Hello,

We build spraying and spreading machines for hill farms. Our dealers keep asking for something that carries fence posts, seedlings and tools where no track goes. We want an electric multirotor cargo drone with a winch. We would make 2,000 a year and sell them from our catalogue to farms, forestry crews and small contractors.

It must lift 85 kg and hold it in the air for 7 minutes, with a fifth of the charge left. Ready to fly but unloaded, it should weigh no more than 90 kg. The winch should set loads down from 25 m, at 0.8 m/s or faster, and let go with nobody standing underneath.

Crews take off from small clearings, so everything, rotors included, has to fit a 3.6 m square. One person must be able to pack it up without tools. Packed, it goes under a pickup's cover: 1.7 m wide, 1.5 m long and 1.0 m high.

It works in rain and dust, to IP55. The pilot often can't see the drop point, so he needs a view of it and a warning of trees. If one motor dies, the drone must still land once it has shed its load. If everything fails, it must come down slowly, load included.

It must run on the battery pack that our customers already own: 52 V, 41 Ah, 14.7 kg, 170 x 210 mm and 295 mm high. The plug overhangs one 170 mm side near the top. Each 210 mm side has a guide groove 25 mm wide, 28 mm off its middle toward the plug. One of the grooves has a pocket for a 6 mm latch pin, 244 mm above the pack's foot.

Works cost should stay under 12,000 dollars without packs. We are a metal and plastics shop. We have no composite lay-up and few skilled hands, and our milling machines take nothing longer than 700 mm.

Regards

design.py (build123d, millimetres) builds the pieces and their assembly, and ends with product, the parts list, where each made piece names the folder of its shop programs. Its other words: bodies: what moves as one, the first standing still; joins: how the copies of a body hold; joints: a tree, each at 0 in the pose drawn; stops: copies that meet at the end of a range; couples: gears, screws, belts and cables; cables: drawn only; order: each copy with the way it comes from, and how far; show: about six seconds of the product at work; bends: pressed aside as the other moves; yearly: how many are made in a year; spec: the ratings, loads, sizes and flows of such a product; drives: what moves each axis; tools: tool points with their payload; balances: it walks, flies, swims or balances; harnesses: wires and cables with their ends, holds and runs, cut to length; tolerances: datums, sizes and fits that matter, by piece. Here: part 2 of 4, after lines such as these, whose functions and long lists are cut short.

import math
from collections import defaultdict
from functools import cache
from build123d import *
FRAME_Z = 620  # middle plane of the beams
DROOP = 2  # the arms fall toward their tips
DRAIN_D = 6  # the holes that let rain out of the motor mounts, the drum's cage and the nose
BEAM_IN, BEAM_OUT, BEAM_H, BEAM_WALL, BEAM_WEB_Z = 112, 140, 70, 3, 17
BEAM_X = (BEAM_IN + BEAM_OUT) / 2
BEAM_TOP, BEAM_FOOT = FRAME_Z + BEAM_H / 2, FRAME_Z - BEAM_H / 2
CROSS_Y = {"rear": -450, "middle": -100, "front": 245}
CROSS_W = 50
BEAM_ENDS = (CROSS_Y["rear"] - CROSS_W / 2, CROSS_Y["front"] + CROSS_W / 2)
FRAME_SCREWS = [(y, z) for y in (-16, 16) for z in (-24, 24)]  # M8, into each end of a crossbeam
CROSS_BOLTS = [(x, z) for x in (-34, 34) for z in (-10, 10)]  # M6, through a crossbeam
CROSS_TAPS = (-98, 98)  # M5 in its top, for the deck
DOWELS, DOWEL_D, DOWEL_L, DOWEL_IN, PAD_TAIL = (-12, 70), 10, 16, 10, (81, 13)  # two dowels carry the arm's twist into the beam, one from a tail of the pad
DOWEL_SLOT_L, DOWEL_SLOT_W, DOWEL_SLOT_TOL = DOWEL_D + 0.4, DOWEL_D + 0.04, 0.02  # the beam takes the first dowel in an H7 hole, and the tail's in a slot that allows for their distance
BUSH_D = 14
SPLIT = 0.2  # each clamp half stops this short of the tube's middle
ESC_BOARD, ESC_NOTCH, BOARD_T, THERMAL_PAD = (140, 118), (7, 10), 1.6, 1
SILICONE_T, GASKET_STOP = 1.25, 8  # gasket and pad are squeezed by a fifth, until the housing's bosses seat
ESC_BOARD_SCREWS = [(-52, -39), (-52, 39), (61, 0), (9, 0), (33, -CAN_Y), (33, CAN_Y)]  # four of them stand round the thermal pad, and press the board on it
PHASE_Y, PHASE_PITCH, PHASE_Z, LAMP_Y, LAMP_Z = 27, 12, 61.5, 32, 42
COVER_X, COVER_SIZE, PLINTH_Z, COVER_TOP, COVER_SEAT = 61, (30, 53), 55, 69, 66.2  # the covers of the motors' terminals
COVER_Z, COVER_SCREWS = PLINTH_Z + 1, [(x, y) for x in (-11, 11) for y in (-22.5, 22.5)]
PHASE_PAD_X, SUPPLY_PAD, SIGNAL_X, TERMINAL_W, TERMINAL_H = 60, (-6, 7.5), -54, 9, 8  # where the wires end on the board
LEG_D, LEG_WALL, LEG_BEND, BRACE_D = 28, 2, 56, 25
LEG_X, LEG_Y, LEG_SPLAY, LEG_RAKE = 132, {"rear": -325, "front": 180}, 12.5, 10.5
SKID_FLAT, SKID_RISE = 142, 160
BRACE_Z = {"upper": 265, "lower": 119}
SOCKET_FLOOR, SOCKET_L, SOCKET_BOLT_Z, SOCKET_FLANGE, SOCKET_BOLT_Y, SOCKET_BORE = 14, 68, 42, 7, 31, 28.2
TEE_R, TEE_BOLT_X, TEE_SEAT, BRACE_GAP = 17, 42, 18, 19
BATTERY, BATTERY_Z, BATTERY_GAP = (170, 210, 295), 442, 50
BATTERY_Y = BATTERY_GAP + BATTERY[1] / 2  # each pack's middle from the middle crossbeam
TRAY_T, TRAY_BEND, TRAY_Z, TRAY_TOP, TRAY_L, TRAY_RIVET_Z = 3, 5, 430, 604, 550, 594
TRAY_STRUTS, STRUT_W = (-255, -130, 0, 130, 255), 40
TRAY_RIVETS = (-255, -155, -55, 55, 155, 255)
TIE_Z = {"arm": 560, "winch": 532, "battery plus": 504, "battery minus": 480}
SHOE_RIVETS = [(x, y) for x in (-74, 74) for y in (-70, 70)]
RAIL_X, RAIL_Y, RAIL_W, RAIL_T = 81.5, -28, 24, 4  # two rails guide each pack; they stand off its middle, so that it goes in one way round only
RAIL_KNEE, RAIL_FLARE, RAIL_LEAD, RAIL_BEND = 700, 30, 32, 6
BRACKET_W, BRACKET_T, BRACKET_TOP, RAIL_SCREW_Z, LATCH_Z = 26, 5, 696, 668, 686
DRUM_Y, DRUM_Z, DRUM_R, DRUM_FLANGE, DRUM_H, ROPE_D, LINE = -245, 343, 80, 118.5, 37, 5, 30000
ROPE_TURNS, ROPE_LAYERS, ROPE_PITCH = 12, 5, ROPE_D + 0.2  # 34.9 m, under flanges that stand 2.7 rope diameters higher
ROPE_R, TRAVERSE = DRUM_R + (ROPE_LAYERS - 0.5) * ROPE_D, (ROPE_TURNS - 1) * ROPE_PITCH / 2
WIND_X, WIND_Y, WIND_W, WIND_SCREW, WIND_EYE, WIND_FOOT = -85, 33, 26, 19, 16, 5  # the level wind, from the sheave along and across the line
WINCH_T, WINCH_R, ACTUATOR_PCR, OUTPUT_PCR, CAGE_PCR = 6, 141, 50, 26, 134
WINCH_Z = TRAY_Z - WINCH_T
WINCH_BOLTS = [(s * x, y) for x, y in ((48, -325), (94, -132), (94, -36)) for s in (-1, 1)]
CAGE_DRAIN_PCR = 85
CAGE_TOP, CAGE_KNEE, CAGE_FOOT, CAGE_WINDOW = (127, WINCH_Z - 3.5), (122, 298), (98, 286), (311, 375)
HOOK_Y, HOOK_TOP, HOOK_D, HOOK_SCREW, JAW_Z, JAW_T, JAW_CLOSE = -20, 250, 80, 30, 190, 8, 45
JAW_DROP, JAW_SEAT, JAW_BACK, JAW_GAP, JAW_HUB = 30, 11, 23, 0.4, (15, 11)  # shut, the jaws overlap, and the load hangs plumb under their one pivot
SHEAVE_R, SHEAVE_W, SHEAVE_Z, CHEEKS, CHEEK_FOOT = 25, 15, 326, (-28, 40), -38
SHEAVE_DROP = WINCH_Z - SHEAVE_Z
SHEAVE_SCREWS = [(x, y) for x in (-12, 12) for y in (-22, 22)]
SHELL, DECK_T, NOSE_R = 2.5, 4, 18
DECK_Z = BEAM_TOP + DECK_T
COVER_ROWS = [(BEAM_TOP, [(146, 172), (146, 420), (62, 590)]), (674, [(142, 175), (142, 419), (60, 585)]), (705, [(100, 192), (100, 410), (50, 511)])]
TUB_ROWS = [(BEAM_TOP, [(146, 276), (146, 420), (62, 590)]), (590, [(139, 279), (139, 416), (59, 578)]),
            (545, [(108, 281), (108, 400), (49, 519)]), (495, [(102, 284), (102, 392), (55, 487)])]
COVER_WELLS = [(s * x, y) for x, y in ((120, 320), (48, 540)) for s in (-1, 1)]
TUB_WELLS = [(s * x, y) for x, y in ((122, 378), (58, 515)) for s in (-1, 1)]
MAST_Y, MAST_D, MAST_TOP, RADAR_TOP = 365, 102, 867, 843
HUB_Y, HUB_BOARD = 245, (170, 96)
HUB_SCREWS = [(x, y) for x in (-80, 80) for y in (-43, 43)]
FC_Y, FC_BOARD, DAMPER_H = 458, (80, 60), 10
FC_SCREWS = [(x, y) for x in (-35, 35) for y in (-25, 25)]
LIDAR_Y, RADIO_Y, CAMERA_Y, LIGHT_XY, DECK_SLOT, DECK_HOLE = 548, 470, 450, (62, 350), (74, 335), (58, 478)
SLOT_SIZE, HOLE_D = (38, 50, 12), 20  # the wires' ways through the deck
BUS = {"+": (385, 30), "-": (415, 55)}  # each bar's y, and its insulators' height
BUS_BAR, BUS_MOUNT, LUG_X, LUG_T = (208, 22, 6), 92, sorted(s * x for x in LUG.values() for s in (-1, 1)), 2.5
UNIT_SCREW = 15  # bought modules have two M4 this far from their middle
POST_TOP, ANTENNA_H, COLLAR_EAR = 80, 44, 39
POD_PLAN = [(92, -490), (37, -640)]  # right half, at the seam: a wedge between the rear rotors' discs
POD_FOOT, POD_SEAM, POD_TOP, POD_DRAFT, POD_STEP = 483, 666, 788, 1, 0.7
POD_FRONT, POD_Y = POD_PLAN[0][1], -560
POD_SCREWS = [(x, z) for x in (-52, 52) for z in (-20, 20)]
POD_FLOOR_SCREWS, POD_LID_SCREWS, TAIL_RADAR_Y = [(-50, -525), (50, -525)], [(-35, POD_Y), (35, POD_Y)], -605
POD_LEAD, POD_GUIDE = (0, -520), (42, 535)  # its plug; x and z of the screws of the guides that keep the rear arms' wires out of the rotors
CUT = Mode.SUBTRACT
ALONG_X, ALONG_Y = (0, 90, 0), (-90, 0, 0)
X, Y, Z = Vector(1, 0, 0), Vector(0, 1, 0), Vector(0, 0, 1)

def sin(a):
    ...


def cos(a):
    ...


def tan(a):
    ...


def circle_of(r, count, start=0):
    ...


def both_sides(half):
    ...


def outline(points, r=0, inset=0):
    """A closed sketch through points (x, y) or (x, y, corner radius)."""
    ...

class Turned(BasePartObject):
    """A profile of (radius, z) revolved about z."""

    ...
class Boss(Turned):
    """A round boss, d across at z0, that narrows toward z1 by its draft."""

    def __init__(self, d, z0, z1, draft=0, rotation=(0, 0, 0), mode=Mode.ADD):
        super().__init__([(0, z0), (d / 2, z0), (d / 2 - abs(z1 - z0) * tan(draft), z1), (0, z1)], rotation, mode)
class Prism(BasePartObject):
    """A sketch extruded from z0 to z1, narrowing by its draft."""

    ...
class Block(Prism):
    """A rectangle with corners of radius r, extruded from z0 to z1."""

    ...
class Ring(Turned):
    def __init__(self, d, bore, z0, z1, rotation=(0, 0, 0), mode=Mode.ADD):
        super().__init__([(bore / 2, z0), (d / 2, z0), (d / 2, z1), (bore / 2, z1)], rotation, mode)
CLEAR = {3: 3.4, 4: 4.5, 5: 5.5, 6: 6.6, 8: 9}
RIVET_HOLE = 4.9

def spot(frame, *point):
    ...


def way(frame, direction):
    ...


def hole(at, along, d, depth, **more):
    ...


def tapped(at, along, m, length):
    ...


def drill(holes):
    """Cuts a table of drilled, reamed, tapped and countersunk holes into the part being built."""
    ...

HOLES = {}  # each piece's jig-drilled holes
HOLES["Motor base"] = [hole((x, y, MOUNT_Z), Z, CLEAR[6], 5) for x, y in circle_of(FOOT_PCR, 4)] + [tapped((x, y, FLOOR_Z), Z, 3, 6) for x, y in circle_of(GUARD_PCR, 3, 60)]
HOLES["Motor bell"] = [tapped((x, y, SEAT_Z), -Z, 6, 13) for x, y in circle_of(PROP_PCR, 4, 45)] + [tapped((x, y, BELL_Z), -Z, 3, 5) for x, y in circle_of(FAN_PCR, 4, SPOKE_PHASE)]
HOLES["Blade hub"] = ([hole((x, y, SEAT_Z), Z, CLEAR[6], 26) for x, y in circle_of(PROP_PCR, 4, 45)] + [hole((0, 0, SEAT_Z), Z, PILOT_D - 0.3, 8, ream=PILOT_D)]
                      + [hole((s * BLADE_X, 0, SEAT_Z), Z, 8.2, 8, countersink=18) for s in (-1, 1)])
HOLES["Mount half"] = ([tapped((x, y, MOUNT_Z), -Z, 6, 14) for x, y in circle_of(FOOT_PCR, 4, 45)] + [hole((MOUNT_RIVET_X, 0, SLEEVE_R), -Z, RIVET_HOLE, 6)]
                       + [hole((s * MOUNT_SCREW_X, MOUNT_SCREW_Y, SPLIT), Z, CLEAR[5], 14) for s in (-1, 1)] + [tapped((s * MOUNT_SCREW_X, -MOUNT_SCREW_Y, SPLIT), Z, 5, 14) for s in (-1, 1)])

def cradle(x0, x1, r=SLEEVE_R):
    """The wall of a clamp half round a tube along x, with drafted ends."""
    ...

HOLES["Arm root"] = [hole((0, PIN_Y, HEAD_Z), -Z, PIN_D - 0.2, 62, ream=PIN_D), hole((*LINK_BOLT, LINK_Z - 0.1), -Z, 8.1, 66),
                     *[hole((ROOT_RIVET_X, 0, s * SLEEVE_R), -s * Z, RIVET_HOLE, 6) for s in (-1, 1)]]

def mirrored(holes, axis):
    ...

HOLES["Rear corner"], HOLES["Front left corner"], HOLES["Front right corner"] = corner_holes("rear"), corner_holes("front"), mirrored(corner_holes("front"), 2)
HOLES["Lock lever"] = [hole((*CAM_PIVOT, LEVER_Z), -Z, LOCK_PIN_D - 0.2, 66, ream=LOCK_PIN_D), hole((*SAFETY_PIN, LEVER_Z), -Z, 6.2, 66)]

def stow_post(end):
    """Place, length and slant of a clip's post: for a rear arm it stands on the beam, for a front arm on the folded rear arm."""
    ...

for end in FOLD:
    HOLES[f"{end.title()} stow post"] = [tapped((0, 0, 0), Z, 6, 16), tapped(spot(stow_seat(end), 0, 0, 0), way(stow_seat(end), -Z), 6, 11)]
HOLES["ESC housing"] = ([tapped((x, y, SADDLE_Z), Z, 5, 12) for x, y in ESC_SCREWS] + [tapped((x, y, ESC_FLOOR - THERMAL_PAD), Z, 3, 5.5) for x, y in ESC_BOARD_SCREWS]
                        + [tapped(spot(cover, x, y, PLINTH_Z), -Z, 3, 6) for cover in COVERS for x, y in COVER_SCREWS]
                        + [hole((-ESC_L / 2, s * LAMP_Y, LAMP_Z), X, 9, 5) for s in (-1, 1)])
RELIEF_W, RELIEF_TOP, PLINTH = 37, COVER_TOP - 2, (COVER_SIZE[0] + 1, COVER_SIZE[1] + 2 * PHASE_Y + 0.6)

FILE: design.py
def make_terminal_cover():
    with BuildPart() as cover:
        Block(*COVER_SIZE, COVER_Z, COVER_TOP, r=4, draft=0.6)
        Block(COVER_SIZE[0] - 16, COVER_SIZE[1] - 4, COVER_Z, RELIEF_TOP, r=1, draft=0.6, mode=CUT)
        with Locations((2, 0)):
            Block(COVER_SIZE[0], RELIEF_W, COVER_Z, RELIEF_TOP, r=1, draft=0.6, mode=CUT)
        with Locations(*COVER_SCREWS):
            Boss(CLEAR[3] + 0.2, COVER_Z, COVER_TOP, draft=0.6, mode=CUT)
            Boss(5.8, COVER_SEAT, COVER_TOP, mode=CUT)
    return cover.part


def make_terminal():
    with BuildPart() as block:
        Block(TERMINAL_W, TERMINAL_W, 0, TERMINAL_H)
        Boss(5, 0, TERMINAL_H, mode=CUT)
    return block.part


def make_strain_relief():
    """z runs out along the wires from the cover's inner face, y is the housing's z."""
    top = RELIEF_W / 2 - (RELIEF_TOP - COVER_Z) * tan(0.6)
    with BuildPart() as relief:
        extrude(outline(both_sides([(RELIEF_W / 2, COVER_Z - PHASE_Z), (top, RELIEF_TOP - PHASE_Z)])), amount=4)
        with GridLocations(PHASE_PITCH, 0, 3, 1):
            Boss(10.8, 4, 14, draft=2)
            Boss(7.5, 0, 14, mode=CUT)
    return relief.part


def make_lamp_lens():
    with BuildPart() as lens:
        Block(110, 15, 0, 10, r=4, draft=5)
        fillet(lens.edges().group_by(Axis.Z)[-1], 2.5)
        Block(106, 11, 0, 8, r=2, draft=5, mode=CUT)
    return lens.part


PAD_SIZE, PAD_X = (35, 94), 30.5  # under the transistors


def make_thermal_pad():
    with BuildPart() as pad:
        Block(*PAD_SIZE, 0, SILICONE_T, r=3)
    return pad.part


def circuit_board(size, screws):
    with BuildPart() as board:
        Block(*size, 0, BOARD_T)
        with Locations(*screws):
            Boss(3.2, 0, BOARD_T, mode=CUT)
    return board.part


def make_esc_board():
    with BuildPart() as board:
        add(circuit_board(ESC_BOARD, ESC_BOARD_SCREWS))
        with GridLocations(*ESC_BOARD, 2, 2):
            Block(2 * ESC_NOTCH[0], 2 * ESC_NOTCH[1], 0, BOARD_T, mode=CUT)
    return board.part


def make_distribution_board():
    return circuit_board(HUB_BOARD, HUB_SCREWS)


def make_flight_controller():
    return circuit_board(FC_BOARD, FC_SCREWS)


# ======== Frame
BEAM_FACE = Pos(BEAM_OUT - BEAM_X, 0) * Rot(0, DROOP, 0)  # the outer face leans by the arms' droop
DECK_SCREW_Y = 187
DOWEL_HOLE_Y, DOWEL_SLOT_Y = ((CROSS_Y["rear"] + y, CROSS_Y["front"] - y) for y in DOWELS)
HOLES["Right beam"] = ([hole(spot(BEAM_FACE, 0, at + y, z), way(BEAM_FACE, -X), CLEAR[8], 32) for at in CROSS_Y.values() for y, z in FRAME_SCREWS]
                       + [hole((0, y + s * SOCKET_BOLT_Y, t * BEAM_H / 2), -t * Z, CLEAR[6], 22) for y in LEG_Y.values() for s in (-1, 1) for t in (-1, 1)]
                       + [hole((BEAM_IN - BEAM_X, CROSS_Y["middle"] + y, TRAY_RIVET_Z - FRAME_Z), X, RIVET_HOLE, 5) for y in TRAY_RIVETS]
                       + [hole(spot(BEAM_FACE, 0, y, 0), way(BEAM_FACE, -X), DOWEL_D - 0.2, 8, ream=DOWEL_D) for y in DOWEL_HOLE_Y]
                       + [hole(spot(BEAM_FACE, 0, y, 0), way(BEAM_FACE, -X), DOWEL_D - 0.5, 8) for y in DOWEL_SLOT_Y]
                       + [hole(spot(BEAM_FACE, x, CROSS_Y["rear"] + stow_post("rear")[0], 0), way(BEAM_FACE, s * X), d, 5) for x, s, d in ((0, -1, CLEAR[6]), (BEAM_IN - BEAM_OUT, 1, 11))]
                       + [hole((0, CROSS_Y["middle"] + s * (BATTERY_Y + RAIL_Y), t * BEAM_H / 2), -t * Z, CLEAR[6], 22) for s in (-1, 1) for t in (-1, 1)]
                       + [tapped((0, DECK_SCREW_Y, BEAM_H / 2), -Z, 5, 8)])
HOLES["Left beam"] = mirrored(HOLES["Right beam"], 0)


def beam_section(side):
    w, h, lean = BEAM_OUT - BEAM_X, BEAM_H / 2, BEAM_H / 2 * tan(DROOP)
    corners = [(-side * w, -h), (side * (w - lean), -h), (side * (w + lean), h), (-side * w, h)]
    with BuildSketch() as section:
        add(outline(corners, r=BEAM_WALL + 0.5))
        add(outline([(x, min(z, h - 2)) for x, z in corners], r=BEAM_WALL + 0.5, inset=BEAM_WALL), mode=CUT)  # the top is thicker, for its threads
        with GridLocations(0, 2 * BEAM_WEB_Z, 1, 2):
            Rectangle(2 * w - BEAM_WALL, 2.5)  # webs that take the frame screws' squeeze
    return section.sketch


@cache
def make_right_beam():
    with BuildPart() as beam:
        extrude(Plane.XZ.offset(-BEAM_ENDS[1]) * beam_section(1), amount=BEAM_ENDS[1] - BEAM_ENDS[0])
        drill(HOLES["Right beam"])
        with Locations(*[BEAM_FACE * Pos(0, y) for y in DOWEL_SLOT_Y]):
            Block(DOWEL_SLOT_W, DOWEL_SLOT_L, -BEAM_WALL - 1, 1, r=DOWEL_SLOT_W / 2, rotation=ALONG_X, mode=CUT)
    return beam.part


def make_left_beam():
    with BuildPart() as beam:
        mirror(make_right_beam(), about=Plane.YZ)
    return beam.part


CROSS_END = [tapped((BEAM_IN, y, z / cos(DROOP) + (BEAM_OUT - BEAM_IN) * tan(DROOP)), way(BEAM_FACE, -X), 8, 21) for y, z in FRAME_SCREWS]
HOLES["Crossbeam"] = (CROSS_END + mirrored(CROSS_END, 0) + [hole((x, s * CROSS_W / 2, z), -s * Y, CLEAR[6], 4) for x, z in CROSS_BOLTS for s in (-1, 1)]
                      + [tapped((x, 0, BEAM_H / 2), -Z, 5, 10) for x in CROSS_TAPS])


def crossbeam_section():
    w, h = CROSS_W / 2, BEAM_H / 2
    with BuildSketch() as section:
        RectangleRounded(CROSS_W, BEAM_H, 14)
        add(outline(both_sides([(9.5, 2.2 - h, 1), (9.5, -16.5, 6), (w - 2.2, -16.5, 1), (w - 2.2, 18.5, 1), (9.5, 18.5, 6), (9.5, h - 2.2, 1), (4.5, h - 2.2, 1), (4.5, h - 7, 1)])), mode=CUT)
        Rectangle(CROSS_W - 2, 2)  # takes the through bolts' squeeze
    return section.sketch


def make_crossbeam():
    with BuildPart() as beam:
        extrude(Plane.YZ * crossbeam_section(), amount=BEAM_IN, both=True)
        drill(HOLES["Crossbeam"])
    return beam.part


def tray_wall_cuts():
    """Windows, tie slots and rivet holes of a wall: along the tray, and height."""
    with BuildSketch() as cuts:
        for a, b in zip(TRAY_STRUTS, TRAY_STRUTS[1:]):
            with Locations(((a + b) / 2, 517)):
                RectangleRounded(b - a - STRUT_W, 120, 12)
        with Locations(*[(y, z + s * 5) for y in TRAY_STRUTS for z in TIE_Z.values() for s in (-1, 1)]):
            SlotOverall(10, 4)
        with Locations(*[(y, TRAY_RIVET_Z) for y in TRAY_RIVETS]):
            Circle(RIVET_HOLE / 2)
        with Locations((0, TRAY_TOP)):
            RectangleRounded(CROSS_W + 4, 2 * (TRAY_TOP - BEAM_FOOT + 2), 4)  # round the middle crossbeam
    return cuts.sketch


def tray_floor_cuts():
    with BuildSketch() as cuts:
        with Locations((0, DRUM_Y - CROSS_Y["middle"] + 18), (0, BATTERY_Y + 15)):
            RectangleRounded(124, 156, 24)
        with Locations(*[(x, y + s * BATTERY_Y) for x, y in SHOE_RIVETS for s in (-1, 1)]):
            Circle(RIVET_HOLE / 2)
        with Locations(*[(x, y - CROSS_Y["middle"]) for x, y in WINCH_BOLTS]):
            Circle(CLEAR[6] / 2)
        with Locations(*[(x, y - CROSS_Y["middle"]) for x, y in SHEAVE_TAPS]):
            Circle(4)
    return cuts.sketch


def make_battery_tray():
    channel = [(BEAM_IN, TRAY_Z, TRAY_BEND + TRAY_T), (BEAM_IN, TRAY_TOP), (BEAM_IN - TRAY_T, TRAY_TOP), (BEAM_IN - TRAY_T, TRAY_Z + TRAY_T, TRAY_BEND)]
    with BuildPart() as tray:
        extrude(Plane.XZ * outline(both_sides(channel)), amount=TRAY_L / 2, both=True)
        extrude(Plane.YZ.offset(-BEAM_OUT) * tray_wall_cuts(), amount=2 * BEAM_OUT, mode=CUT)
        extrude(Plane.XY.offset(TRAY_Z) * tray_floor_cuts(), amount=TRAY_T, mode=CUT)
    return tray.part


SHOE_H, SHOE_OPENING = 36, (124, 176)


def make_battery_shoe():
    w, l, seat = BATTERY[0], BATTERY[1], BATTERY_Z - TRAY_Z - TRAY_T
    with BuildPart() as shoe:
        Block(w + 9.2, l + 8, SHOE_H, 0, r=22, draft=1.5)
        Block(w + 3.6, l + 2.4, SHOE_H, 3, r=19.2, draft=1.5, mode=CUT)
        with GridLocations(w - 18, 28, 2, 4):
            Block(22, 2, 2, seat, draft=1)  # ribs that the pack stands on
        Block(*SHOE_OPENING, 3, 0, r=12, draft=2, mode=CUT)
        with Locations(*SHOE_RIVETS):
            Boss(RIVET_HOLE, 0, 3, mode=CUT)
        with Locations((0, RAIL_Y)), GridLocations(2 * RAIL_X + RAIL_T, 0, 2, 1):
            Block(RAIL_T + 0.4, RAIL_W + 0.4, 3, 0, draft=1, mode=CUT)  # the rails' feet
    return shoe.part


SOCKET_TOP, NOSE_TOP = BEAM_TOP + 5, 700


def make_battery():
    """Its plug overhangs toward -y."""
    w, l, h = BATTERY
    with BuildPart() as pack:
        Block(w, l, 0, h, r=18)
        chamfer(pack.edges().group_by(Axis.Z)[-1], 8)
        with GridLocations(w, 22, 2, 7):
            Block(4, 10, 50, h - 70, mode=CUT)  # cooling channels
        groove = outline(both_sides([(RAIL_W + 2, 0), (RAIL_W / 2 + 0.5, 35), (RAIL_W / 2 + 0.5, h)]))
        for s in (-1, 1):
            extrude(Plane.YZ.offset(s * (RAIL_X - 0.5)) * Pos(RAIL_Y, 0) * groove, amount=s * 10, mode=CUT)
        with Locations((RAIL_X, RAIL_Y, LATCH_Z - BATTERY_Z)):
            Box(16, 12, LATCH_PIN + 0.6, mode=CUT)  # the latch's pocket
        extrude(Plane.XZ.offset(-RAIL_Y) * outline([(RAIL_X - 8, 0), (RAIL_X, 0), (RAIL_X, 30)]), amount=6, both=True, mode=CUT)  # and the ramp that pushes it back
        with Locations((0, -l / 2 - 20)):
            Block(80, 52, SOCKET_TOP - BATTERY_Z + 0.5, NOSE_TOP - BATTERY_Z, r=6)
        with Locations((0, -l / 2 - 12)), GridLocations(2 * SOCKET_POLE, 0, 2, 1):
            Block(13.6, 9.6, SOCKET_TOP - BATTERY_Z - 20, SOCKET_TOP - BATTERY_Z + 1)  # contact blades
        handle = both_sides([(70, h), (58, h + 28, 10)]) + both_sides([(56, h), (50, h + 18, 5)])[::-1]
        extrude(Plane.YZ * outline(handle), amount=12, both=True)
    return pack.part


SOCKET_FOOT, SOCKET_POLE = 596, 13


def make_battery_socket():
    with BuildPart() as socket:
        with Locations((0, 12)):
            Block(52, 24, SOCKET_FOOT - FRAME_Z, SOCKET_TOP - FRAME_Z, r=3)
        with Locations((0, 13)), GridLocations(2 * SOCKET_POLE, 0, 2, 1):
            Block(14, 10, SOCKET_TOP - FRAME_Z - 22, SOCKET_TOP - FRAME_Z, mode=CUT)
        Block(84, 36, 0, 4, r=4, rotation=ALONG_Y)
        with Locations(*[(x, 0, z) for x, z in CROSS_BOLTS]):
            Boss(7, 0, 4, rotation=ALONG_Y, mode=CUT)
    return socket.part


BRACKET_X, LATCH_PIN = RAIL_X + RAIL_T, 6
HOLES["Guide rail"] = [hole((RAIL_X, 0, RAIL_SCREW_Z), X, CLEAR[5], 6, countersink=11.4)]
HOLES["Rail bracket"] = [hole((BEAM_X, 0, BEAM_TOP), Z, CLEAR[6], 7), hole((BRACKET_X, 0, RAIL_SCREW_Z), X, CLEAR[5], 7), hole((BRACKET_X, 0, LATCH_Z), X, 10.5, 14, tap=12, pitch=1.5, tap_depth=11)]


def make_guide_rail():
    knee = Axis((BRACKET_X + RAIL_BEND, 0, RAIL_KNEE), Y)
    with BuildPart() as rail:
        with Locations((RAIL_X + RAIL_T / 2, 0)):
            Block(RAIL_T, RAIL_W, TRAY_Z + TRAY_T, RAIL_KNEE)
        top = rail.faces().sort_by(Axis.Z)[-1]
        revolve(top, knee, RAIL_FLARE)
        extrude(top.rotate(knee, RAIL_FLARE), amount=RAIL_LEAD)
        fillet(rail.edges().filter_by(lambda e: abs(e.length - RAIL_T) < 0.01).group_by(Axis.Z)[-1], RAIL_W / 2 - 2)
        with Locations((0, 0, LATCH_Z)):
            Boss(LATCH_PIN + 0.5, RAIL_X, BRACKET_X, rotation=ALONG_X, mode=CUT)
        drill(HOLES["Guide rail"])
    return rail.part


def rail_bracket_section():
    web, boss = BRACKET_X + BRACKET_T, BRACKET_X + 8
    return outline([(BRACKET_X, BEAM_TOP), (BEAM_OUT - 4, BEAM_TOP), (BEAM_OUT - 4, BEAM_TOP + BRACKET_T), (web, BEAM_TOP + BRACKET_T, 2), (web, LATCH_Z - 10), (boss, LATCH_Z - 10),
                    (boss, BRACKET_TOP), (BRACKET_X, BRACKET_TOP)], r=0.8)


def make_rail_bracket():
    with BuildPart() as bracket:
        extrude(Plane.XZ * rail_bracket_section(), amount=BRACKET_W / 2, both=True)
        drill(HOLES["Rail bracket"])
    return bracket.part


# ======== Landing gear
def gear_plane(side):
    """The plane of a leg frame: x forward, y up the frame from the beam's underside."""
    return Plane((side * LEG_X, 0, BEAM_FOOT), x_dir=Y, z_dir=(cos(LEG_SPLAY), 0, side * sin(LEG_SPLAY))).location


def leg_axis(end):
    """In the leg frame's plane: z runs up a leg from its top, y lies in the plane."""
    rake = LEG_RAKE if end == "rear" else -LEG_RAKE
    return Plane((LEG_Y[end], 0, 0), x_dir=Z, z_dir=(sin(rake), cos(rake), 0)).location


def down_leg(z):
    return (BEAM_FOOT - z) / cos(LEG_SPLAY) / cos(LEG_RAKE)


def leg_path():
    (top_r, foot_r), (top_f, foot_f) = [[tuple(spot(leg_axis(end), 0, 0, -d)[:2]) for d in (SOCKET_FLOOR + 0.3, down_leg(LEG_D / 2))] for end in ("rear", "front")]
    low, rear, front = foot_r[1], foot_r[0] + SKID_FLAT, foot_f[0] - SKID_FLAT
    return [top_r, foot_r, (rear, low), (rear + SKID_RISE, low + SKID_RISE), (front - SKID_RISE, low + SKID_RISE), (front, low), foot_f, top_f]


HOLES["Leg frame"] = ([hole(spot(leg_axis(end), 0, LEG_D / 2, -SOCKET_BOLT_Z), way(leg_axis(end), -Y), CLEAR[5], 30) for end in LEG_Y]
                      + [hole(spot(leg_axis("rear"), 0, -LEG_D / 2, -down_leg(z)), way(leg_axis("rear"), Y), CLEAR[6], 30) for z in BRACE_Z.values()])


def tube_section(d):
    with BuildSketch() as section:
        Circle(d / 2)
        Circle(d / 2 - LEG_WALL, mode=CUT)
    return section.sketch


def make_leg_frame():
    with BuildPart() as frame:
        with BuildLine() as path:
            FilletPolyline(*leg_path(), radius=LEG_BEND)
        for run in path.edges():
            section = Plane(run @ 0, x_dir=Z, z_dir=run % 0) * tube_section(LEG_D)
            if run.geom_type == GeomType.LINE:
                extrude(section, amount=run.length, dir=run % 0)
            else:
                revolve(section, Axis(run.arc_center, (run % 0).cross(run % 1)), math.degrees(run.length / LEG_BEND))
        drill(HOLES["Leg frame"])
    return frame.part


# the beam's underside as the right rear socket sees it; the left front one is the same piece
SOCKET_FACE = (gear_plane(1) * leg_axis("rear")).inverse() * Pos(BEAM_X, LEG_Y["rear"], BEAM_FOOT)
SOCKET_D = 36.6
HOLES["Leg socket A"] = [hole(spot(SOCKET_FACE, 0, s * SOCKET_BOLT_Y, 0), way(SOCKET_FACE, -Z), CLEAR[6], 9) for s in (-1, 1)] + [hole((0, SOCKET_D / 2, -SOCKET_BOLT_Z), -Y, CLEAR[5], 38)]
HOLES["Leg socket B"] = mirrored(HOLES["Leg socket A"], 1)


def leg_socket_core():
    with BuildPart() as core:
        Boss(23, -SOCKET_FLOOR - 1, 12, draft=1.5)
    return core.part


@cache
def leg_socket_casting():
    with BuildPart() as socket:
        Block(39, 80, 20, -30, r=10, draft=1.5)
        split(bisect_by=Plane(SOCKET_FACE).offset(-SOCKET_FLANGE))
        Boss(SOCKET_D + 0.4, 10, -SOCKET_L, draft=1)
        with Locations((4, 0)):
            Block(7, 77, 15, -33, draft=1.5)  # ribs, clear of the nuts' spanner
        split(bisect_by=Plane(SOCKET_FACE), keep=Keep.BOTTOM)
        Boss(SOCKET_BORE - 0.4, -SOCKET_L, -SOCKET_FLOOR - 0.5, draft=1.2, mode=CUT)
        add(leg_socket_core(), mode=CUT)
    return socket.part


@cache
def make_leg_socket_a():
    with BuildPart() as socket:
        add(leg_socket_casting())
        Boss(SOCKET_BORE, -SOCKET_L, -SOCKET_FLOOR, mode=CUT)
        drill(HOLES["Leg socket A"])
    return socket.part


def make_leg_socket_b():
    with BuildPart() as socket:
        mirror(make_leg_socket_a(), about=Plane.XZ)
    return socket.part


TEE_LEAN = math.degrees(math.asin(sin(LEG_SPLAY) * cos(LEG_RAKE)))  # the leg, from square to the brace


@cache
def make_tee_half_a():
    """x runs inboard along the brace, y up."""
    leg = Rot(0, 0, 90 - TEE_LEAN)
    with BuildPart() as tee:
        with Locations(leg):
            cradle(-44, 44, TEE_R)
        cradle(0, 58, BRACE_D / 2 + 3)
        Prism(outline([(12, 40), (26, 37), (36, 20, 12), (56, 16), (56, -16), (28, -22, 14), (9, -43), (-4, -40)]), SPLIT, 4, draft=2)  # gussets
        with Locations((0, 0), (TEE_BOLT_X, 0)):
            Boss(13, 10, TEE_SEAT, draft=3)
            Boss(CLEAR[5], 0, TEE_SEAT, mode=CUT)
        split(bisect_by=Plane.XY.offset(SPLIT))
        with Locations(leg):
            Boss(LEG_D, -60, 60, rotation=ALONG_X, mode=CUT)
        Boss(BRACE_D, 0, 70, rotation=ALONG_X, mode=CUT)
    return tee.part


def make_tee_half_b():
    with BuildPart() as tee:
        mirror(make_tee_half_a(), about=Plane.XZ)
    return tee.part


def brace_span(level):
    return LEG_X + (BEAM_FOOT - BRACE_Z[level]) * tan(LEG_SPLAY)


def brace_length(level):
    return round(2 * (brace_span(level) - BRACE_GAP))


for level in BRACE_Z:
    HOLES[f"{level.title()} brace"] = [hole((s * (brace_span(level) - TEE_BOLT_X), 0, BRACE_D / 2), -Z, CLEAR[5], 27) for s in (-1, 1)]


def brace(level):
    with BuildPart() as tube:
        Ring(BRACE_D, BRACE_D - 2 * LEG_WALL, -brace_length(level) / 2, brace_length(level) / 2, rotation=ALONG_X)
        drill(HOLES[f"{level.title()} brace"])
    return tube.part


def make_upper_brace():
    return brace("upper")


def make_lower_brace():
    return brace("lower")


# ======== Winch and hook
LINE_ANGLE = 90 - math.degrees(math.asin(ROPE_R / (HOOK_Y - DRUM_Y)))
SHEAVE = Pos(0, HOOK_Y, SHEAVE_Z) * Rot(0, 0, LINE_ANGLE) * Pos(-SHEAVE_R, 0)  # x along the line, y the axle
SHEAVE_TAPS = [spot(SHEAVE, x, y, 0)[:2] for x, y in SHEAVE_SCREWS]
WIND = SHEAVE * Pos(WIND_X, 0, DRUM_Z - SHEAVE_Z)  # the level wind's eye, in the middle of its travel
HOLES["Winch plate"] = ([tapped((x, y + DRUM_Y, 0), Z, 4, 8) for x, y in circle_of(CAGE_PCR, 4, 45)]
                        + [tapped((x, y, 0), Z, 6, 9) for x, y in SHEAVE_TAPS] + [tapped((*spot(WIND, s * WIND_SCREW, WIND_Y, 0)[:2], 0), Z, 4, 8) for s in (-1, 1)])

def winch_plate_section():
    with BuildSketch() as plate:
        with Locations((0, DRUM_Y)):
            Circle(WINCH_R)
        add(outline(both_sides([(106, -190), (106, -22), (56, -22), (40, -8)]), r=10))
        with Locations(*[(x, y + DRUM_Y) for x, y in circle_of(ACTUATOR_PCR, 6)], *WINCH_BOLTS):
            Circle(CLEAR[6] / 2, mode=CUT)
        with Locations(*[(x, y + CROSS_Y["middle"] - BATTERY_Y) for x, y in SHOE_RIVETS]):
            Circle(5, mode=CUT)  # room for the shoe's rivets
        with Locations((-98, DRUM_Y), (98, DRUM_Y)):
            SlotOverall(96, 48, rotation=90, mode=CUT)
        for x, y, w, l in ((0, DRUM_Y, 76, 76), (0, DRUM_Y - 98, 66, 50), (14, DRUM_Y + 116, 116, 84)):
            with Locations((x, y)):
                RectangleRounded(w, l, 24, mode=CUT)
    return plate.sketch


def make_winch_plate():
    with BuildPart() as plate:
        extrude(winch_plate_section(), amount=WINCH_T)
        drill(HOLES["Winch plate"])
    return plate.part


DRUM_WEB, DRUM_WALL, DRUM_PILOT = 3.5, 5, 20
DRUM_TIE_PCR, DRUM_TIE_PHASE, DRUM_BOSS_Z = 65, 15, 9  # screws beside the barrel hold the halves together against the rope's thrust on the flanges
DRUM_TAPS, DRUM_CLEAR = (circle_of(DRUM_TIE_PCR, 6, s * DRUM_TIE_PHASE) for s in (1, -1))  # turned over, a hole meets a thread; the upper half's holes stay open as drains
HOLES["Drum half"] = ([hole((x, y, 0), Z, CLEAR[6], 5) for x, y in circle_of(OUTPUT_PCR, 6) + DRUM_CLEAR] + [tapped((x, y, 0), Z, 6, DRUM_BOSS_Z + 2) for x, y in DRUM_TAPS]
                      + [hole((0, 0, 0), Z, DRUM_PILOT - 0.2, 5, ream=DRUM_PILOT), hole((DRUM_R, 0, 20), -X, 6, 6)])


@cache
def drum_casting():
    with BuildPart() as drum:
        Turned([(0, 0), (DRUM_R - 1, 0), (DRUM_R, DRUM_H - DRUM_WALL, 1), (DRUM_FLANGE - 0.2, DRUM_H - 3), (DRUM_FLANGE, DRUM_H), (DRUM_R - DRUM_WALL, DRUM_H, 3),
                (DRUM_R - DRUM_WALL - 1, DRUM_WEB, 2), (0, DRUM_WEB)])
        with Locations(*DRUM_TAPS):
            Boss(12, DRUM_WEB, DRUM_BOSS_Z, draft=3)
            Boss(4.7, DRUM_BOSS_Z, 2, draft=4, mode=CUT)
    return drum.part


def make_drum_half():
    with BuildPart() as drum:
        add(drum_casting())
        drill(HOLES["Drum half"])
    return drum.part


def make_rope_coil():
    with BuildPart() as coil:
        with BuildSketch(Plane.XZ):
            with Locations(((DRUM_R + ROPE_R) / 2, 0)):
                Rectangle(ROPE_R - DRUM_R, ROPE_TURNS * ROPE_PITCH)
            with Locations((ROPE_R, 0)), GridLocations(0, ROPE_PITCH, 1, ROPE_TURNS):
                Circle(ROPE_D / 2)
        revolve(axis=Axis.Z)
    return coil.part


ACTUATOR_FOOT, ACTUATOR_D, ACTUATOR_LEAD_Z = DRUM_Z + 12, 130, 412


def make_winch_actuator():
    with BuildPart() as case:
        Boss(ACTUATOR_D, ACTUATOR_FOOT, WINCH_Z)
        chamfer(case.edges().group_by(Axis.Z)[0], 4)
        Boss(70.2, ACTUATOR_FOOT, ACTUATOR_FOOT + 15, mode=CUT)
        with Locations((0, 0, ACTUATOR_LEAD_Z)):
            Boss(18, -ACTUATOR_D / 2 - 8, -40, rotation=ALONG_X)  # cable gland
        with PolarLocations(ACTUATOR_PCR, 6):
            Boss(6, WINCH_Z - 14, WINCH_Z, mode=CUT)
    return case.part


def make_winch_output():
    with BuildPart() as flange:
        Boss(70, DRUM_Z + DRUM_WEB, ACTUATOR_FOOT + 15)
        Boss(DRUM_PILOT - 0.04, DRUM_Z - DRUM_WEB, DRUM_Z + DRUM_WEB)
        with PolarLocations(OUTPUT_PCR, 6):
            Boss(6, DRUM_Z, DRUM_Z + 16, mode=CUT)
    return flange.part


def cage_radius(z):
    return CAGE_KNEE[0] + (CAGE_TOP[0] - CAGE_KNEE[0]) * (z - CAGE_KNEE[1]) / (CAGE_TOP[1] - CAGE_KNEE[1])


def cage_core():
    """What the mould's core forms; the halves shut on each other slantwise across the windows."""
    low, high = CAGE_WINDOW
    with BuildPart() as core:
        Turned([(0, low - 2), (cage_radius(low - 2) - SHELL / 2, low - 2), (cage_radius(low), low), (cage_radius(high) - SHELL, high),
                (cage_radius(high + 2) - SHELL / 2, high + 2), (cage_radius(WINCH_Z) - SHELL / 2, WINCH_Z + 1), (0, WINCH_Z + 1)])
    return core.part


def cage_windows(z0, z1, mode):
    with BuildPart() as windows:
        with PolarLocations(0, 8, 22.5):
            Prism(outline([(90, -27), (140, -42), (140, 42), (90, 27)]), z0, z1, draft=0.6)
        add(cage_core(), mode=mode)
    return windows.part


def make_drum_cage():
    (top_r, top), (knee_r, knee), (foot_r, foot), (low, high) = CAGE_TOP, CAGE_KNEE, CAGE_FOOT, CAGE_WINDOW
    with BuildPart() as cage:
        Turned([(0, foot), (foot_r, foot, 14), (knee_r, knee, 14), (top_r, top), (WINCH_R - 2.1, top), (WINCH_R - 2, WINCH_Z), (cage_radius(WINCH_Z) - SHELL, WINCH_Z),
                (cage_radius(knee + 1.5) - SHELL, knee + 1.5, 11.5), (foot_r - 0.6, foot + SHELL, 11.5), (0, foot + SHELL)])
        add(cage_windows(low, high, CUT), mode=CUT)
        add(cage_windows(high, low, Mode.INTERSECT), mode=CUT)
        with Locations((-top_r, 0)):
            Block(40, 22, WINCH_Z, ACTUATOR_LEAD_Z - 10, draft=3, mode=CUT)  # the cable's way out
        with PolarLocations(CAGE_PCR, 4, 45):
            Boss(CLEAR[4], top, WINCH_Z, mode=CUT)
        with PolarLocations(CAGE_DRAIN_PCR, 4, 45):
            Boss(DRAIN_D, foot + SHELL, foot, draft=1, mode=CUT)
    return cage.part


FAIRLEAD_D, FAIRLEAD_BORE, FAIRLEAD_R, FAIRLEAD_IN = 14, 7, 12, 5
HOLES["Sheave bracket"] = ([hole((x, y, SHEAVE_DROP), -Z, CLEAR[6], 7) for x, y in SHEAVE_SCREWS]
                           + [hole((0, -13, 0), Y, 11.8, 28, ream=12), hole((SHEAVE_R, 0, CHEEK_FOOT), Z, FAIRLEAD_D - 0.2, 7, ream=FAIRLEAD_D)])


def sheave_bracket_section():
    top, floor = SHEAVE_DROP, CHEEK_FOOT + FAIRLEAD_IN
    with BuildSketch() as section:
        add(outline(both_sides([(30, top), (30, top - 5), (13, top - 5, 2), (13, CHEEK_FOOT)]), r=1))
        add(outline(both_sides([(10.5, top - 5), (10.5, 40), (9.5, 36), (9.5, 14), (8, 12), (8, -12), (9.5, -14), (9.5, floor)]), r=1), mode=CUT)
    return section.sketch


def make_sheave_bracket():
    with BuildPart() as bracket:
        extrude(Plane.YZ.offset(CHEEKS[0]) * sheave_bracket_section(), amount=CHEEKS[1] - CHEEKS[0])
        drill(HOLES["Sheave bracket"])
    return bracket.part


SHEAVE_D, SHEAVE_BORE, GROOVE_R, GROOVE_FLARE = 62, BUSH_D, 2.75, 22.5
GROOVE_CENTRE = SHEAVE_R - ROPE_D / 2 + GROOVE_R


def make_sheave():
    apex = GROOVE_CENTRE - GROOVE_R / sin(GROOVE_FLARE)
    with BuildPart() as sheave:
        Ring(SHEAVE_D, SHEAVE_BORE, -SHEAVE_W / 2, SHEAVE_W / 2)
        Turned([(apex, 0, GROOVE_R), (apex + 16, -16 * tan(GROOVE_FLARE)), (apex + 16, 16 * tan(GROOVE_FLARE))], mode=CUT)
    return sheave.part


FAIRLEAD_SEAT, FAIRLEAD_RIM = FAIRLEAD_D / 2 + 0.025, 17


def make_fairlead():
    """A trumpet, over which the line bends whichever way the load swings."""
    bore = FAIRLEAD_BORE / 2
    with BuildPart() as bush:
        Turned([(bore, -FAIRLEAD_R, FAIRLEAD_R), (FAIRLEAD_RIM, -FAIRLEAD_R), (FAIRLEAD_RIM, 0), (FAIRLEAD_SEAT, 0), (FAIRLEAD_SEAT, FAIRLEAD_IN - 0.5), (FAIRLEAD_SEAT - 0.5, FAIRLEAD_IN), (bore, FAIRLEAD_IN)])
    return bush.part


def make_level_wind():
    end, top = TRAVERSE + WIND_EYE / 2, WINCH_Z - DRUM_Z
    with BuildPart() as case:
        with Locations((0, WIND_Y)):
            Block(WIND_W, WIND_W, -end - 8, top, r=3)
            Block(2 * WIND_SCREW + 11, WIND_W, top - WIND_FOOT, top, r=8)
            with GridLocations(2 * WIND_SCREW, 0, 2, 1):
                Boss(CLEAR[4], top - WIND_FOOT, top, mode=CUT)
            Block(18.1, 18.1, -end, end, mode=CUT)  # the slider's way
        Block(10.4, 2 * WIND_Y, -end, end, mode=CUT)
    return case.part


def make_level_wind_eye():
    half = WIND_EYE / 2
    with BuildPart() as slider:
        with Locations((0, WIND_Y)):
            Block(18, 18, -half, half)
        with Locations((0, (WIND_Y - half) / 2)):
            Block(10, WIND_Y + half, -half, half)
        Turned([(0, -6), (8, -6), (1, 0, 4), (8, 6), (0, 6)], rotation=ALONG_X, mode=CUT)  # ceramic eye
    return slider.part


def make_load_pin():
    with BuildPart() as pin:
        Turned([(0, -31), (9, -31), (9, -13), (5.99, -13), (5.99, 13), (5, 13), (5, 27), (0, 27)])
    return pin.part


JAW_FACE = JAW_GAP / 2 + JAW_T


def make_hook_drive():
    with BuildPart() as case:
        Boss(HOOK_D, JAW_Z + 16, HOOK_TOP)
        with Locations((0, 0, JAW_Z + 4)):
            Block(48, 34, JAW_FACE + 1, 28, r=8, rotation=ALONG_Y)  # worm gearbox
        with Locations((0, 0, HOOK_TOP + 8)):
            Ring(22, 10, -4, 4, rotation=ALONG_Y)  # the line's eye
        with Locations((0, 0, JAW_Z)):
            Boss(20.1, 0, 25, rotation=ALONG_Y, mode=CUT)
            Boss(23.2, 25, 27.2, rotation=ALONG_Y, mode=CUT)
        with GridLocations(0, 2 * HOOK_SCREW, 1, 2):
            Boss(4, HOOK_TOP - 8, HOOK_TOP, mode=CUT)
    return case.part


def flatted(d, across):
    with BuildSketch() as section:
        Circle(d / 2)
        Rectangle(across, d, mode=Mode.INTERSECT)
    return section.sketch


def make_hook_shaft():
    with BuildPart() as shaft:
        Prism(flatted(*JAW_HUB), -JAW_FACE, -JAW_GAP / 2)
        Boss(JAW_HUB[1] - 0.4, -JAW_GAP / 2, JAW_GAP / 4)
        Boss(9, 0, 27)
        Boss(23, 25.1, 27.1)  # thrust collar, inside the gearbox
        Boss(10, -JAW_FACE - 13, -JAW_FACE)
    return shaft.part


def make_hook_sleeve():
    with BuildPart() as sleeve:
        Prism(flatted(*JAW_HUB), JAW_GAP / 2, JAW_FACE)
        Boss(20, JAW_FACE, 25)
        Boss(9.06, 0, 25, mode=CUT)
    return sleeve.part


def jaw_section():
    """A full hook with an upturned tip, drawn open."""
    seat = Rot(0, 0, JAW_CLOSE) * Pos(0, -JAW_DROP)
    at = lambda r, a: (seat * Pos(r * cos(a), r * sin(a))).position
    with BuildSketch() as jaw:
        with BuildLine():
            ThreePointArc(at(JAW_SEAT, 90), at(JAW_SEAT, 0), at(JAW_SEAT, -155))
            ThreePointArc(at(JAW_SEAT, -155), at(JAW_SEAT + 3, -167), at(JAW_SEAT + 6, -157))
            RadiusArc(at(JAW_BACK, -100), at(JAW_SEAT + 6, -157), JAW_BACK - 4)
            ThreePointArc(at(JAW_BACK, -100), at(JAW_BACK, -45), at(JAW_BACK, 20))
            Polyline(at(JAW_BACK, 20), at(JAW_DROP + 6, 72), at(JAW_DROP, 90), at(JAW_SEAT, 90))
        make_face()
        Circle(13)
        add(flatted(*(size + 0.2 for size in JAW_HUB)), mode=CUT)
    return jaw.sketch


def make_hook_jaw():
    with BuildPart() as jaw:
        extrude(jaw_section(), amount=JAW_T)
    return jaw.part


HOOK_SKIRT = JAW_Z + 18


def make_hook_shell():
    with BuildPart() as shell:
        Turned([(13, HOOK_TOP), (HOOK_D / 2 + 2, HOOK_TOP, 2), (46, HOOK_SKIRT), (46 + SHELL, HOOK_SKIRT), (HOOK_D / 2 + 4.3, HOOK_TOP + SHELL, 4.5), (13.1, HOOK_TOP + SHELL)])
        with GridLocations(0, 2 * HOOK_SCREW, 1, 2):
            Boss(CLEAR[4], HOOK_TOP, HOOK_TOP + SHELL, mode=CUT)
    return shell.part


# ======== Nose
def nose_body(rows, inset=0):
    """The faceted body through the rows; with an inset, the room inside it."""
    up = math.copysign(1, rows[-1][0] - rows[0][0])
    sections = [Pos(0, 0, z - up * inset * (0 if k == 0 else 1 if k == len(rows) - 1 else 0.4)) * outline(both_sides(half), NOSE_R, inset) for k, (z, half) in enumerate(rows)]
    with BuildPart() as body:
        loft(sections, ruled=True)
    return body.part


def nose_shell(rows, wells, seat):
    """A shell with wells that bring its screws down to the deck's face."""
    far = rows[-1][0]
    up = math.copysign(1, far - seat)
    with BuildPart() as room:
        add(nose_body(rows, SHELL))
        with Locations(*wells):
            Boss(13.4, seat, far, draft=-1, mode=CUT)
    with BuildPart() as shell:
        add(nose_body(rows))
        add(room.part, mode=CUT)
        with Locations(*wells):
            Boss(9, seat + up * SHELL, far, draft=-1, mode=CUT)
            Boss(CLEAR[4], seat, far, mode=CUT)
    return shell.part


def make_nose_cover():
    with BuildPart() as cover:
        add(nose_shell(COVER_ROWS, COVER_WELLS, DECK_Z))
        with Locations((0, MAST_Y)):
            Boss(MAST_D + 1, COVER_ROWS[-1][0] + 1, DECK_Z, draft=2, mode=CUT)
    return cover.part


TUB_NOTCHES = [((0, 270), 196, 50, 504), ((-135, 306), 110, 104, 581), ((135, 306), 110, 104, 581), ((0, 585), 74, 40, 596)]  # cables, arm stubs, lidar
BELLY_UNITS = [(0, CAMERA_Y), (-LIGHT_XY[0], LIGHT_XY[1]), LIGHT_XY, (0, LIGHT_XY[1])]
AERIAL_XY, AERIAL_STUD = (62, 415), 8
TUB_DRAINS = both_sides([(80, 305), (40, 470)])


def make_nose_tub():
    floor = TUB_ROWS[-1][0]
    with BuildPart() as tub:
        add(nose_shell(TUB_ROWS, TUB_WELLS, BEAM_TOP))
        for at, w, l, z in TUB_NOTCHES:
            with Locations(at):
                Block(w, l, BEAM_TOP, z, draft=3, mode=CUT)
        with Locations(*BELLY_UNITS):
            Boss(14, floor, floor + SHELL, mode=CUT)
            with GridLocations(2 * UNIT_SCREW, 0, 2, 1):
                Boss(CLEAR[4], floor, floor + SHELL, mode=CUT)
        with Locations(*both_sides([AERIAL_XY])):
            Boss(AERIAL_STUD + 0.2, floor, floor + SHELL, mode=CUT)
        with Locations(*TUB_DRAINS):
            Boss(DRAIN_D, floor + SHELL, floor, draft=1, mode=CUT)
    return tub.part


DECK_SCREWS = [(s * x, y) for x, y in ((BEAM_X, DECK_SCREW_Y), (CROSS_TAPS[-1], CROSS_Y["front"])) for s in (-1, 1)]
HOLES["Deck"] = ([tapped((x, y, DECK_T), -Z, 4, 6) for x, y in COVER_WELLS + TUB_WELLS]
                 + [tapped((x, y + at, DECK_T), -Z, 3, 5) for at, screws in ((HUB_Y, HUB_SCREWS), (FC_Y, FC_SCREWS)) for x, y in screws])


def deck_section():
    with BuildSketch() as deck:
        add(outline(both_sides(COVER_ROWS[0][1]), NOSE_R, inset=4.5))
        with Locations(*DECK_SCREWS):
            Circle(CLEAR[5] / 2, mode=CUT)
        with Locations(*[(s * BUS_MOUNT, y) for y, _ in BUS.values() for s in (-1, 1)]):
            Circle(CLEAR[6] / 2, mode=CUT)
        with Locations(*[(s * UNIT_SCREW, y) for y in (MAST_Y, RADIO_Y, LIDAR_Y) for s in (-1, 1)]):
            Circle(CLEAR[4] / 2, mode=CUT)
        with Locations(*[(s * BEAM_X, LEG_Y["front"] + SOCKET_BOLT_Y) for s in (-1, 1)]):
            Circle(7, mode=CUT)  # round the leg bolts' heads
        with Locations(*[(s * DECK_SLOT[0], DECK_SLOT[1]) for s in (-1, 1)]):
            RectangleRounded(*SLOT_SIZE, mode=CUT)  # the signal wires' way up
        with Locations(*[(s * DECK_HOLE[0], DECK_HOLE[1]) for s in (-1, 1)]):
            Circle(HOLE_D / 2, mode=CUT)
    return deck.sketch


def make_deck():
    with BuildPart() as deck:
        extrude(deck_section(), amount=DECK_T)
        drill(HOLES["Deck"])
    return deck.part


def make_deck_seal():
    """Drawn into the cover's wall, on which it presses."""
    (z0, low), (z1, high) = COVER_ROWS[:2]
    rise = (DECK_Z - z0) / (z1 - z0)
    plan = both_sides([(x + rise * (u - x), y + rise * (v - y)) for (x, y), (u, v) in zip(low, high)])
    with BuildPart() as seal:
        Prism(outline(plan, NOSE_R, inset=SHELL - 0.1), 0, SILICONE_T)
        Prism(outline(plan, NOSE_R, inset=SHELL + 5), 0, SILICONE_T, mode=CUT)
    return seal.part


def deck_liner(opening):
    """A rubber collar that keeps the wires off the deck's cut edge; it is potted with silicone once they are in"""
    flange, bore = offset(opening, 2), offset(opening, -1.5)
    with BuildPart() as liner:
        Prism(opening, 0, -DECK_T - 1, draft=0.5)
        Prism(flange, 0, 1.5)
        Prism(bore, 0, 1.5, mode=CUT)
        Prism(bore, 0, -DECK_T - 1, draft=-1, mode=CUT)
    return liner.part


def make_slot_liner():
    return deck_liner(RectangleRounded(*SLOT_SIZE))


def make_hole_liner():
    return deck_liner(Circle(HOLE_D / 2))


def make_mast_seal():
    with BuildPart() as seal:
        Turned([(48.8, 3.5), (48.8, 9), (54, 9), (56, 4.5), (52.5, 3.5), (56, 1.2), (56, -0.8), (54.5, -0.8)])  # drawn into the radome and the cover, on which it presses
    return seal.part


FUSE_LEAD = (0, -25, 0)


def make_fuse_holder():
    with BuildPart() as holder:
        with Locations((0, -4)):
            Block(13, 22, -LUG_T, 0)
        with Locations((0, FUSE_LEAD[1] + 6)):
            Block(16, 12, -6, 26, r=2)
        Boss(CLEAR[6], -LUG_T, 0, mode=CUT)
    return holder.part


HOLES["Bus bar"] = [tapped((x, 0, 0), Z, 6, 8) for x in LUG_X] + [hole((s * BUS_MOUNT, 0, 0), Z, CLEAR[6], 8) for s in (-1, 1)]


def make_bus_bar():
    with BuildPart() as bar:
        Block(*BUS_BAR[:2], 0, BUS_BAR[2])
        drill(HOLES["Bus bar"])
    return bar.part


BOOT_T, BOOT_RISE, BOOT_DROP = 1.6, 8, 7


def make_bus_boot():
    """A rubber channel, pushed over a bar and its lugs' screws from the front; z runs aft from the bar's front edge, y up from its underside."""
    length, width = 2 * BUS_MOUNT - 24, BUS_BAR[1]
    with BuildPart() as boot:
        with Locations((0, (BOOT_RISE - BOOT_DROP) / 2)):
            Block(length, BOOT_RISE + BOOT_DROP + 2 * BOOT_T, width - 5.5, -BOOT_T, draft=0.6)
            Block(length + 2, BOOT_RISE + BOOT_DROP, width - 5.5, 0, draft=0.6, mode=CUT)
    return boot.part


RADAR_D, RADAR_LEAD_Z, HEAD_LEAD_Y = 66, 688, -37
SPINE_Y, SPINE_Z = -44.5, 722  # the flat down the mast's back


def mast_body(inset):
    with BuildPart() as body:
        Boss(MAST_D - 2 * inset, DECK_Z + 0.5, RADAR_TOP + SHELL - inset, draft=1)
        with Locations((0, SPINE_Y + inset - 10)):
            Block(MAST_D, 20, RADAR_TOP + SHELL, SPINE_Z - inset, draft=0.6, mode=CUT)
    return body.part


def make_radome():
    with BuildPart() as radome:
        add(mast_body(0))
        add(mast_body(SHELL), mode=CUT)
        with Locations((0, HEAD_LEAD_Y)):
            Boss(9, RADAR_TOP, RADAR_TOP + SHELL, mode=CUT)
        with GridLocations(2 * UNIT_SCREW, 0, 2, 1):
            Boss(CLEAR[4], RADAR_TOP, RADAR_TOP + SHELL, mode=CUT)
        with Locations((0, -MAST_D / 2)):
            Block(18, 20, DECK_Z, RADAR_LEAD_Z + 8, draft=3, mode=CUT)
    return radome.part


def unit_taps(z0, z1):
    with GridLocations(2 * UNIT_SCREW, 0, 2, 1):
        Boss(4, z0, z1, mode=CUT)


def make_front_radar():
    with BuildPart() as radar:
        Boss(RADAR_D, DECK_Z, RADAR_TOP)
        Ring(RADAR_D + 2, RADAR_D - 12, DECK_Z + 44, DECK_Z + 48, mode=CUT)
        unit_taps(DECK_Z, DECK_Z + 8)
        unit_taps(RADAR_TOP - 10, RADAR_TOP)
    return radar.part


HEAD_H = MAST_TOP - RADAR_TOP - SHELL


def make_camera_head():
    with BuildPart() as head:
        Boss(95, 0, HEAD_H)
        fillet(head.edges().group_by(Axis.Z)[-1], 7)
        with PolarLocations(41, 4, 45), Locations((0, 0, 11)):
            Sphere(9)  # fisheye lenses
        with Locations((0, -46)):
            Block(36, 12, 8, HEAD_H, mode=CUT)
        with GridLocations(2 * UNIT_SCREW, 0, 2, 1):
            Boss(CLEAR[4], 0, HEAD_H, mode=CUT)
            Boss(8.5, 2, HEAD_H, mode=CUT)
    return head.part


def make_beacon():
    with BuildPart() as lens:
        with Locations((0, -44)):
            Block(36, 8, 8, HEAD_H, r=3)
    return lens.part


def make_lidar():
    with BuildPart() as lidar:
        Block(64, 60, 0, -56, r=6)
        with Locations((0, 0, -28)):
            Turned([(0, 28), (25, 28), (25, 42, 12), (0, 42)], rotation=ALONG_Y)
        unit_taps(-8, 0)
    return lidar.part


def make_radio():
    with BuildPart() as radio:
        Block(70, 50, 0, -20, r=4)
        with GridLocations(7, 0, 8, 1):
            Block(3.5, 50, -15, -20, mode=CUT)
        unit_taps(-8, 0)
    return radio.part


def make_pilot_camera():
    with BuildPart() as camera:
        Block(46, 40, 0, -34, r=6)
        with Locations((0, 0, -18)):
            Boss(22, 18, 28, draft=8, rotation=ALONG_Y)
        Boss(22, -32, -42, draft=8)  # the second lens looks straight down, on the drop point
        unit_taps(-8, 0)
    return camera.part


def make_work_light():
    with BuildPart() as light:
        Block(56, 44, 0, -20, r=8)
        with GridLocations(26, 0, 2, 1):
            Boss(22, -20, -15, draft=35, mode=CUT)
        unit_taps(-8, 0)
    return light.part


def make_ground_radar():
    with BuildPart() as radar:
        Block(58, 50, 0, -18, r=8, draft=4)
        unit_taps(-8, 0)
    return radar.part


def make_radio_aerial():
    with BuildPart() as aerial:
        Turned([(0, 8), (AERIAL_STUD / 2, 8), (AERIAL_STUD / 2, 0), (8, 0), (6, -75, 3), (0, -75)])
    return aerial.part


def make_antenna():
    with BuildPart() as antenna:
        Turned([(0, -8), (6, -8), (6, 0), (14, 0), (13, ANTENNA_H, 3), (0, ANTENNA_H)])
    return antenna.part


# ======== Parachute pod
def pod_plan(inset=0):
    return outline(both_sides(POD_PLAN), 16, inset)


def pod_shell(far):
    up = math.copysign(1, far - POD_SEAM)
    with BuildPart() as shell:
        Prism(pod_plan(), POD_SEAM, far, POD_DRAFT)
        fillet(shell.edges().group_by(Axis.Z)[-1 if up > 0 else 0], 5)
        with Locations((0, POD_PLAN[-1][1] + 6)):
            Block(38, 14, POD_SEAM, far - up * 8, r=4, draft=POD_DRAFT)  # raised panel on the tail
            with GridLocations(50, 0, 2, 1):
                Block(9, 14.6, POD_SEAM, far - up * 8, r=4, draft=POD_DRAFT)  # and a ridge on each side of it
        Prism(pod_plan(-1.5), POD_SEAM, POD_SEAM + up * 6, 3)  # bead at the seam
        if up < 0:
            Prism(pod_plan(-POD_STEP), POD_SEAM, far + 26, POD_DRAFT)  # two steps above the foot
        Prism(pod_plan(-POD_STEP / 2), POD_SEAM, far - up * (7 if up > 0 else 15), POD_DRAFT)  # and one under the top
        Prism(pod_plan(SHELL - POD_STEP), POD_SEAM, far - up * SHELL, POD_DRAFT, mode=CUT)
    return shell.part


POD_NOTCH = (128, FRAME_Z - 32)
POD_GUIDES = [Pos(0, POD_FRONT + POD_STEP, POD_SEAM) * Rot(-POD_DRAFT, 0, 0) * Plane((s * POD_GUIDE[0], 0, POD_GUIDE[1] - POD_SEAM), x_dir=s * X, z_dir=Y).location for s in (-1, 1)]
HOLES["Pod tub"] = [hole(spot(at, 0, 0, 0), way(at, -Z), CLEAR[6], 4) for at in POD_GUIDES]


def pod_tub_moulding():
    with BuildPart() as tub:
        add(pod_shell(POD_FOOT))
        with Locations((0, POD_FRONT)):
            Block(POD_NOTCH[0], 20, POD_SEAM, POD_NOTCH[1], draft=2, mode=CUT)
        with Locations(*POD_FLOOR_SCREWS, (-UNIT_SCREW, TAIL_RADAR_Y), (UNIT_SCREW, TAIL_RADAR_Y)):
            Boss(CLEAR[4], POD_FOOT, POD_FOOT + SHELL, mode=CUT)
        with Locations(POD_LEAD):
            Boss(14, POD_FOOT, POD_FOOT + SHELL, mode=CUT)
    return tub.part


def make_pod_tub():
    with BuildPart() as tub:
        add(pod_tub_moulding())
        drill(HOLES["Pod tub"])
    return tub.part


def make_pod_lid():
    with BuildPart() as lid:
        add(pod_shell(POD_TOP))
        with Locations(*POD_LID_SCREWS):
            Boss(CLEAR[4], POD_TOP - SHELL, POD_TOP, mode=CUT)
    return lid.part


def make_parachute():
    foot, top = POD_FOOT + SHELL, POD_TOP - SHELL
    with BuildPart() as pack:
        Prism(pod_plan(5.4), foot, top)
        with Locations(*POD_GUIDES):
            Boss(14, -8, -SHELL)
            Boss(6, -14, 0, mode=CUT)
        with Locations((0, POD_FRONT - 3)):
            Block(118, 12, POD_NOTCH[1] + 1, POD_SEAM - 1)  # the lug that carries the bridle
        with Locations(*[(x, POD_FRONT + 3, FRAME_Z + z) for x, z in POD_SCREWS]):
            Boss(6, -14, 0, rotation=ALONG_Y, mode=CUT)
        with Locations(*POD_FLOOR_SCREWS):
            Boss(4, foot, foot + 8, mode=CUT)
        with Locations(*POD_LID_SCREWS):
            Boss(4, top - 8, top, mode=CUT)
        with Locations((0, TAIL_RADAR_Y)):
            Block(44, 14, foot, foot + 5, mode=CUT)
    return pack.part


POD_REACH, POD_BRACKET_H = BEAM_ENDS[0] - POD_FRONT - 3, 60
HOLES["Pod bracket"] = [tapped((x, 0, z), -Y, 6, 14) for x, z in CROSS_BOLTS] + [hole((x, -POD_REACH, z), Y, CLEAR[6], 7) for x, z in POD_SCREWS]


def pod_bracket_section():
    return outline(both_sides([(26, 5 - POD_REACH), (26, 0), (42, 0), (42, 5 - POD_REACH), (60, 5 - POD_REACH), (60, -POD_REACH)]), r=1)


def make_pod_bracket():
    with BuildPart() as bracket:
        extrude(pod_bracket_section(), amount=POD_BRACKET_H / 2, both=True)
        drill(HOLES["Pod bracket"])
    return bracket.part


def make_rear_radar():
    with BuildPart() as radar:
        Block(80, 60, 0, -32, r=10, draft=4)
        unit_taps(-8, 0)
    return radar.part


# ======== Standard parts
CAP_HEAD = {3: (5.5, 2.5), 4: (7, 3), 5: (8.5, 4), 6: (10, 5), 8: (13, 6)}  # ISO 4762: head, key
BUTTON_HEAD = {3: (5.7, 1.65, 2), 4: (7.6, 2.2, 2.5), 5: (9.5, 2.75, 3), 6: (10.5, 3.3, 4)}  # ISO 7380: head, height, key
LOCK_NUT = {5: (8, 4.7, 6.2), 6: (10, 5.2, 7), 8: (13, 6.8, 9.2), 10: (16, 8.4, 11.4)}  # ISO 7040: flats, hexagon, height


def hexagon(flats, z0, z1, mode=Mode.ADD):
    with BuildSketch() as section:
        RegularPolygon(flats / 2, 6, major_radius=False)
    Prism(section.sketch, z0, z1, mode=mode)


def make_cap_screw(m, length):
    with BuildPart() as screw:
        head = CAP_HEAD[m][0] / 2
        Turned([(0, -length), (m / 2, -length), (m / 2, 0), (head, 0), (head, 0.9 * m), (0.9 * head, m), (0, m)])
        hexagon(CAP_HEAD[m][1], 0.45 * m, m, CUT)
    return screw.part


def make_button_screw(m, length):
    head, high, key = BUTTON_HEAD[m]
    with BuildPart() as screw:
        Turned([(0, -length), (m / 2, -length), (m / 2, 0), (head / 2, 0), (head / 2, 0.15 * high), (0.42 * head, 0.55 * high), (0.24 * head, high), (0, high)])
        hexagon(key, 0.4 * high, high, CUT)
    return screw.part


def make_countersunk_screw(m, length):
    with BuildPart() as screw:
        Turned([(0, -length), (m / 2, -length), (m / 2, -0.62 * m), (1.12 * m, 0), (0, 0)])
        hexagon(round(0.6 * m), -0.44 * m, 0, CUT)
    return screw.part


def make_tapping_screw(length):
    with BuildPart() as screw:
        Turned([(0, -length), (0.35, -length), (1.75, 2.8 - length), (1.75, 0), (3.3, 0), (3.3, 1.7), (2.25, 2.9), (0, 2.9)])
        Block(3.4, 0.8, 1.4, 3, mode=CUT)
        Block(0.8, 3.4, 1.4, 3, mode=CUT)
    return screw.part


def make_lock_nut(m):
    flats, high, top = LOCK_NUT[m]
    with BuildPart() as nut:
        hexagon(flats, 0, high)
        Boss(0.94 * flats, high, top, draft=20)
        Boss(m, 0, top, mode=CUT)
    return nut.part
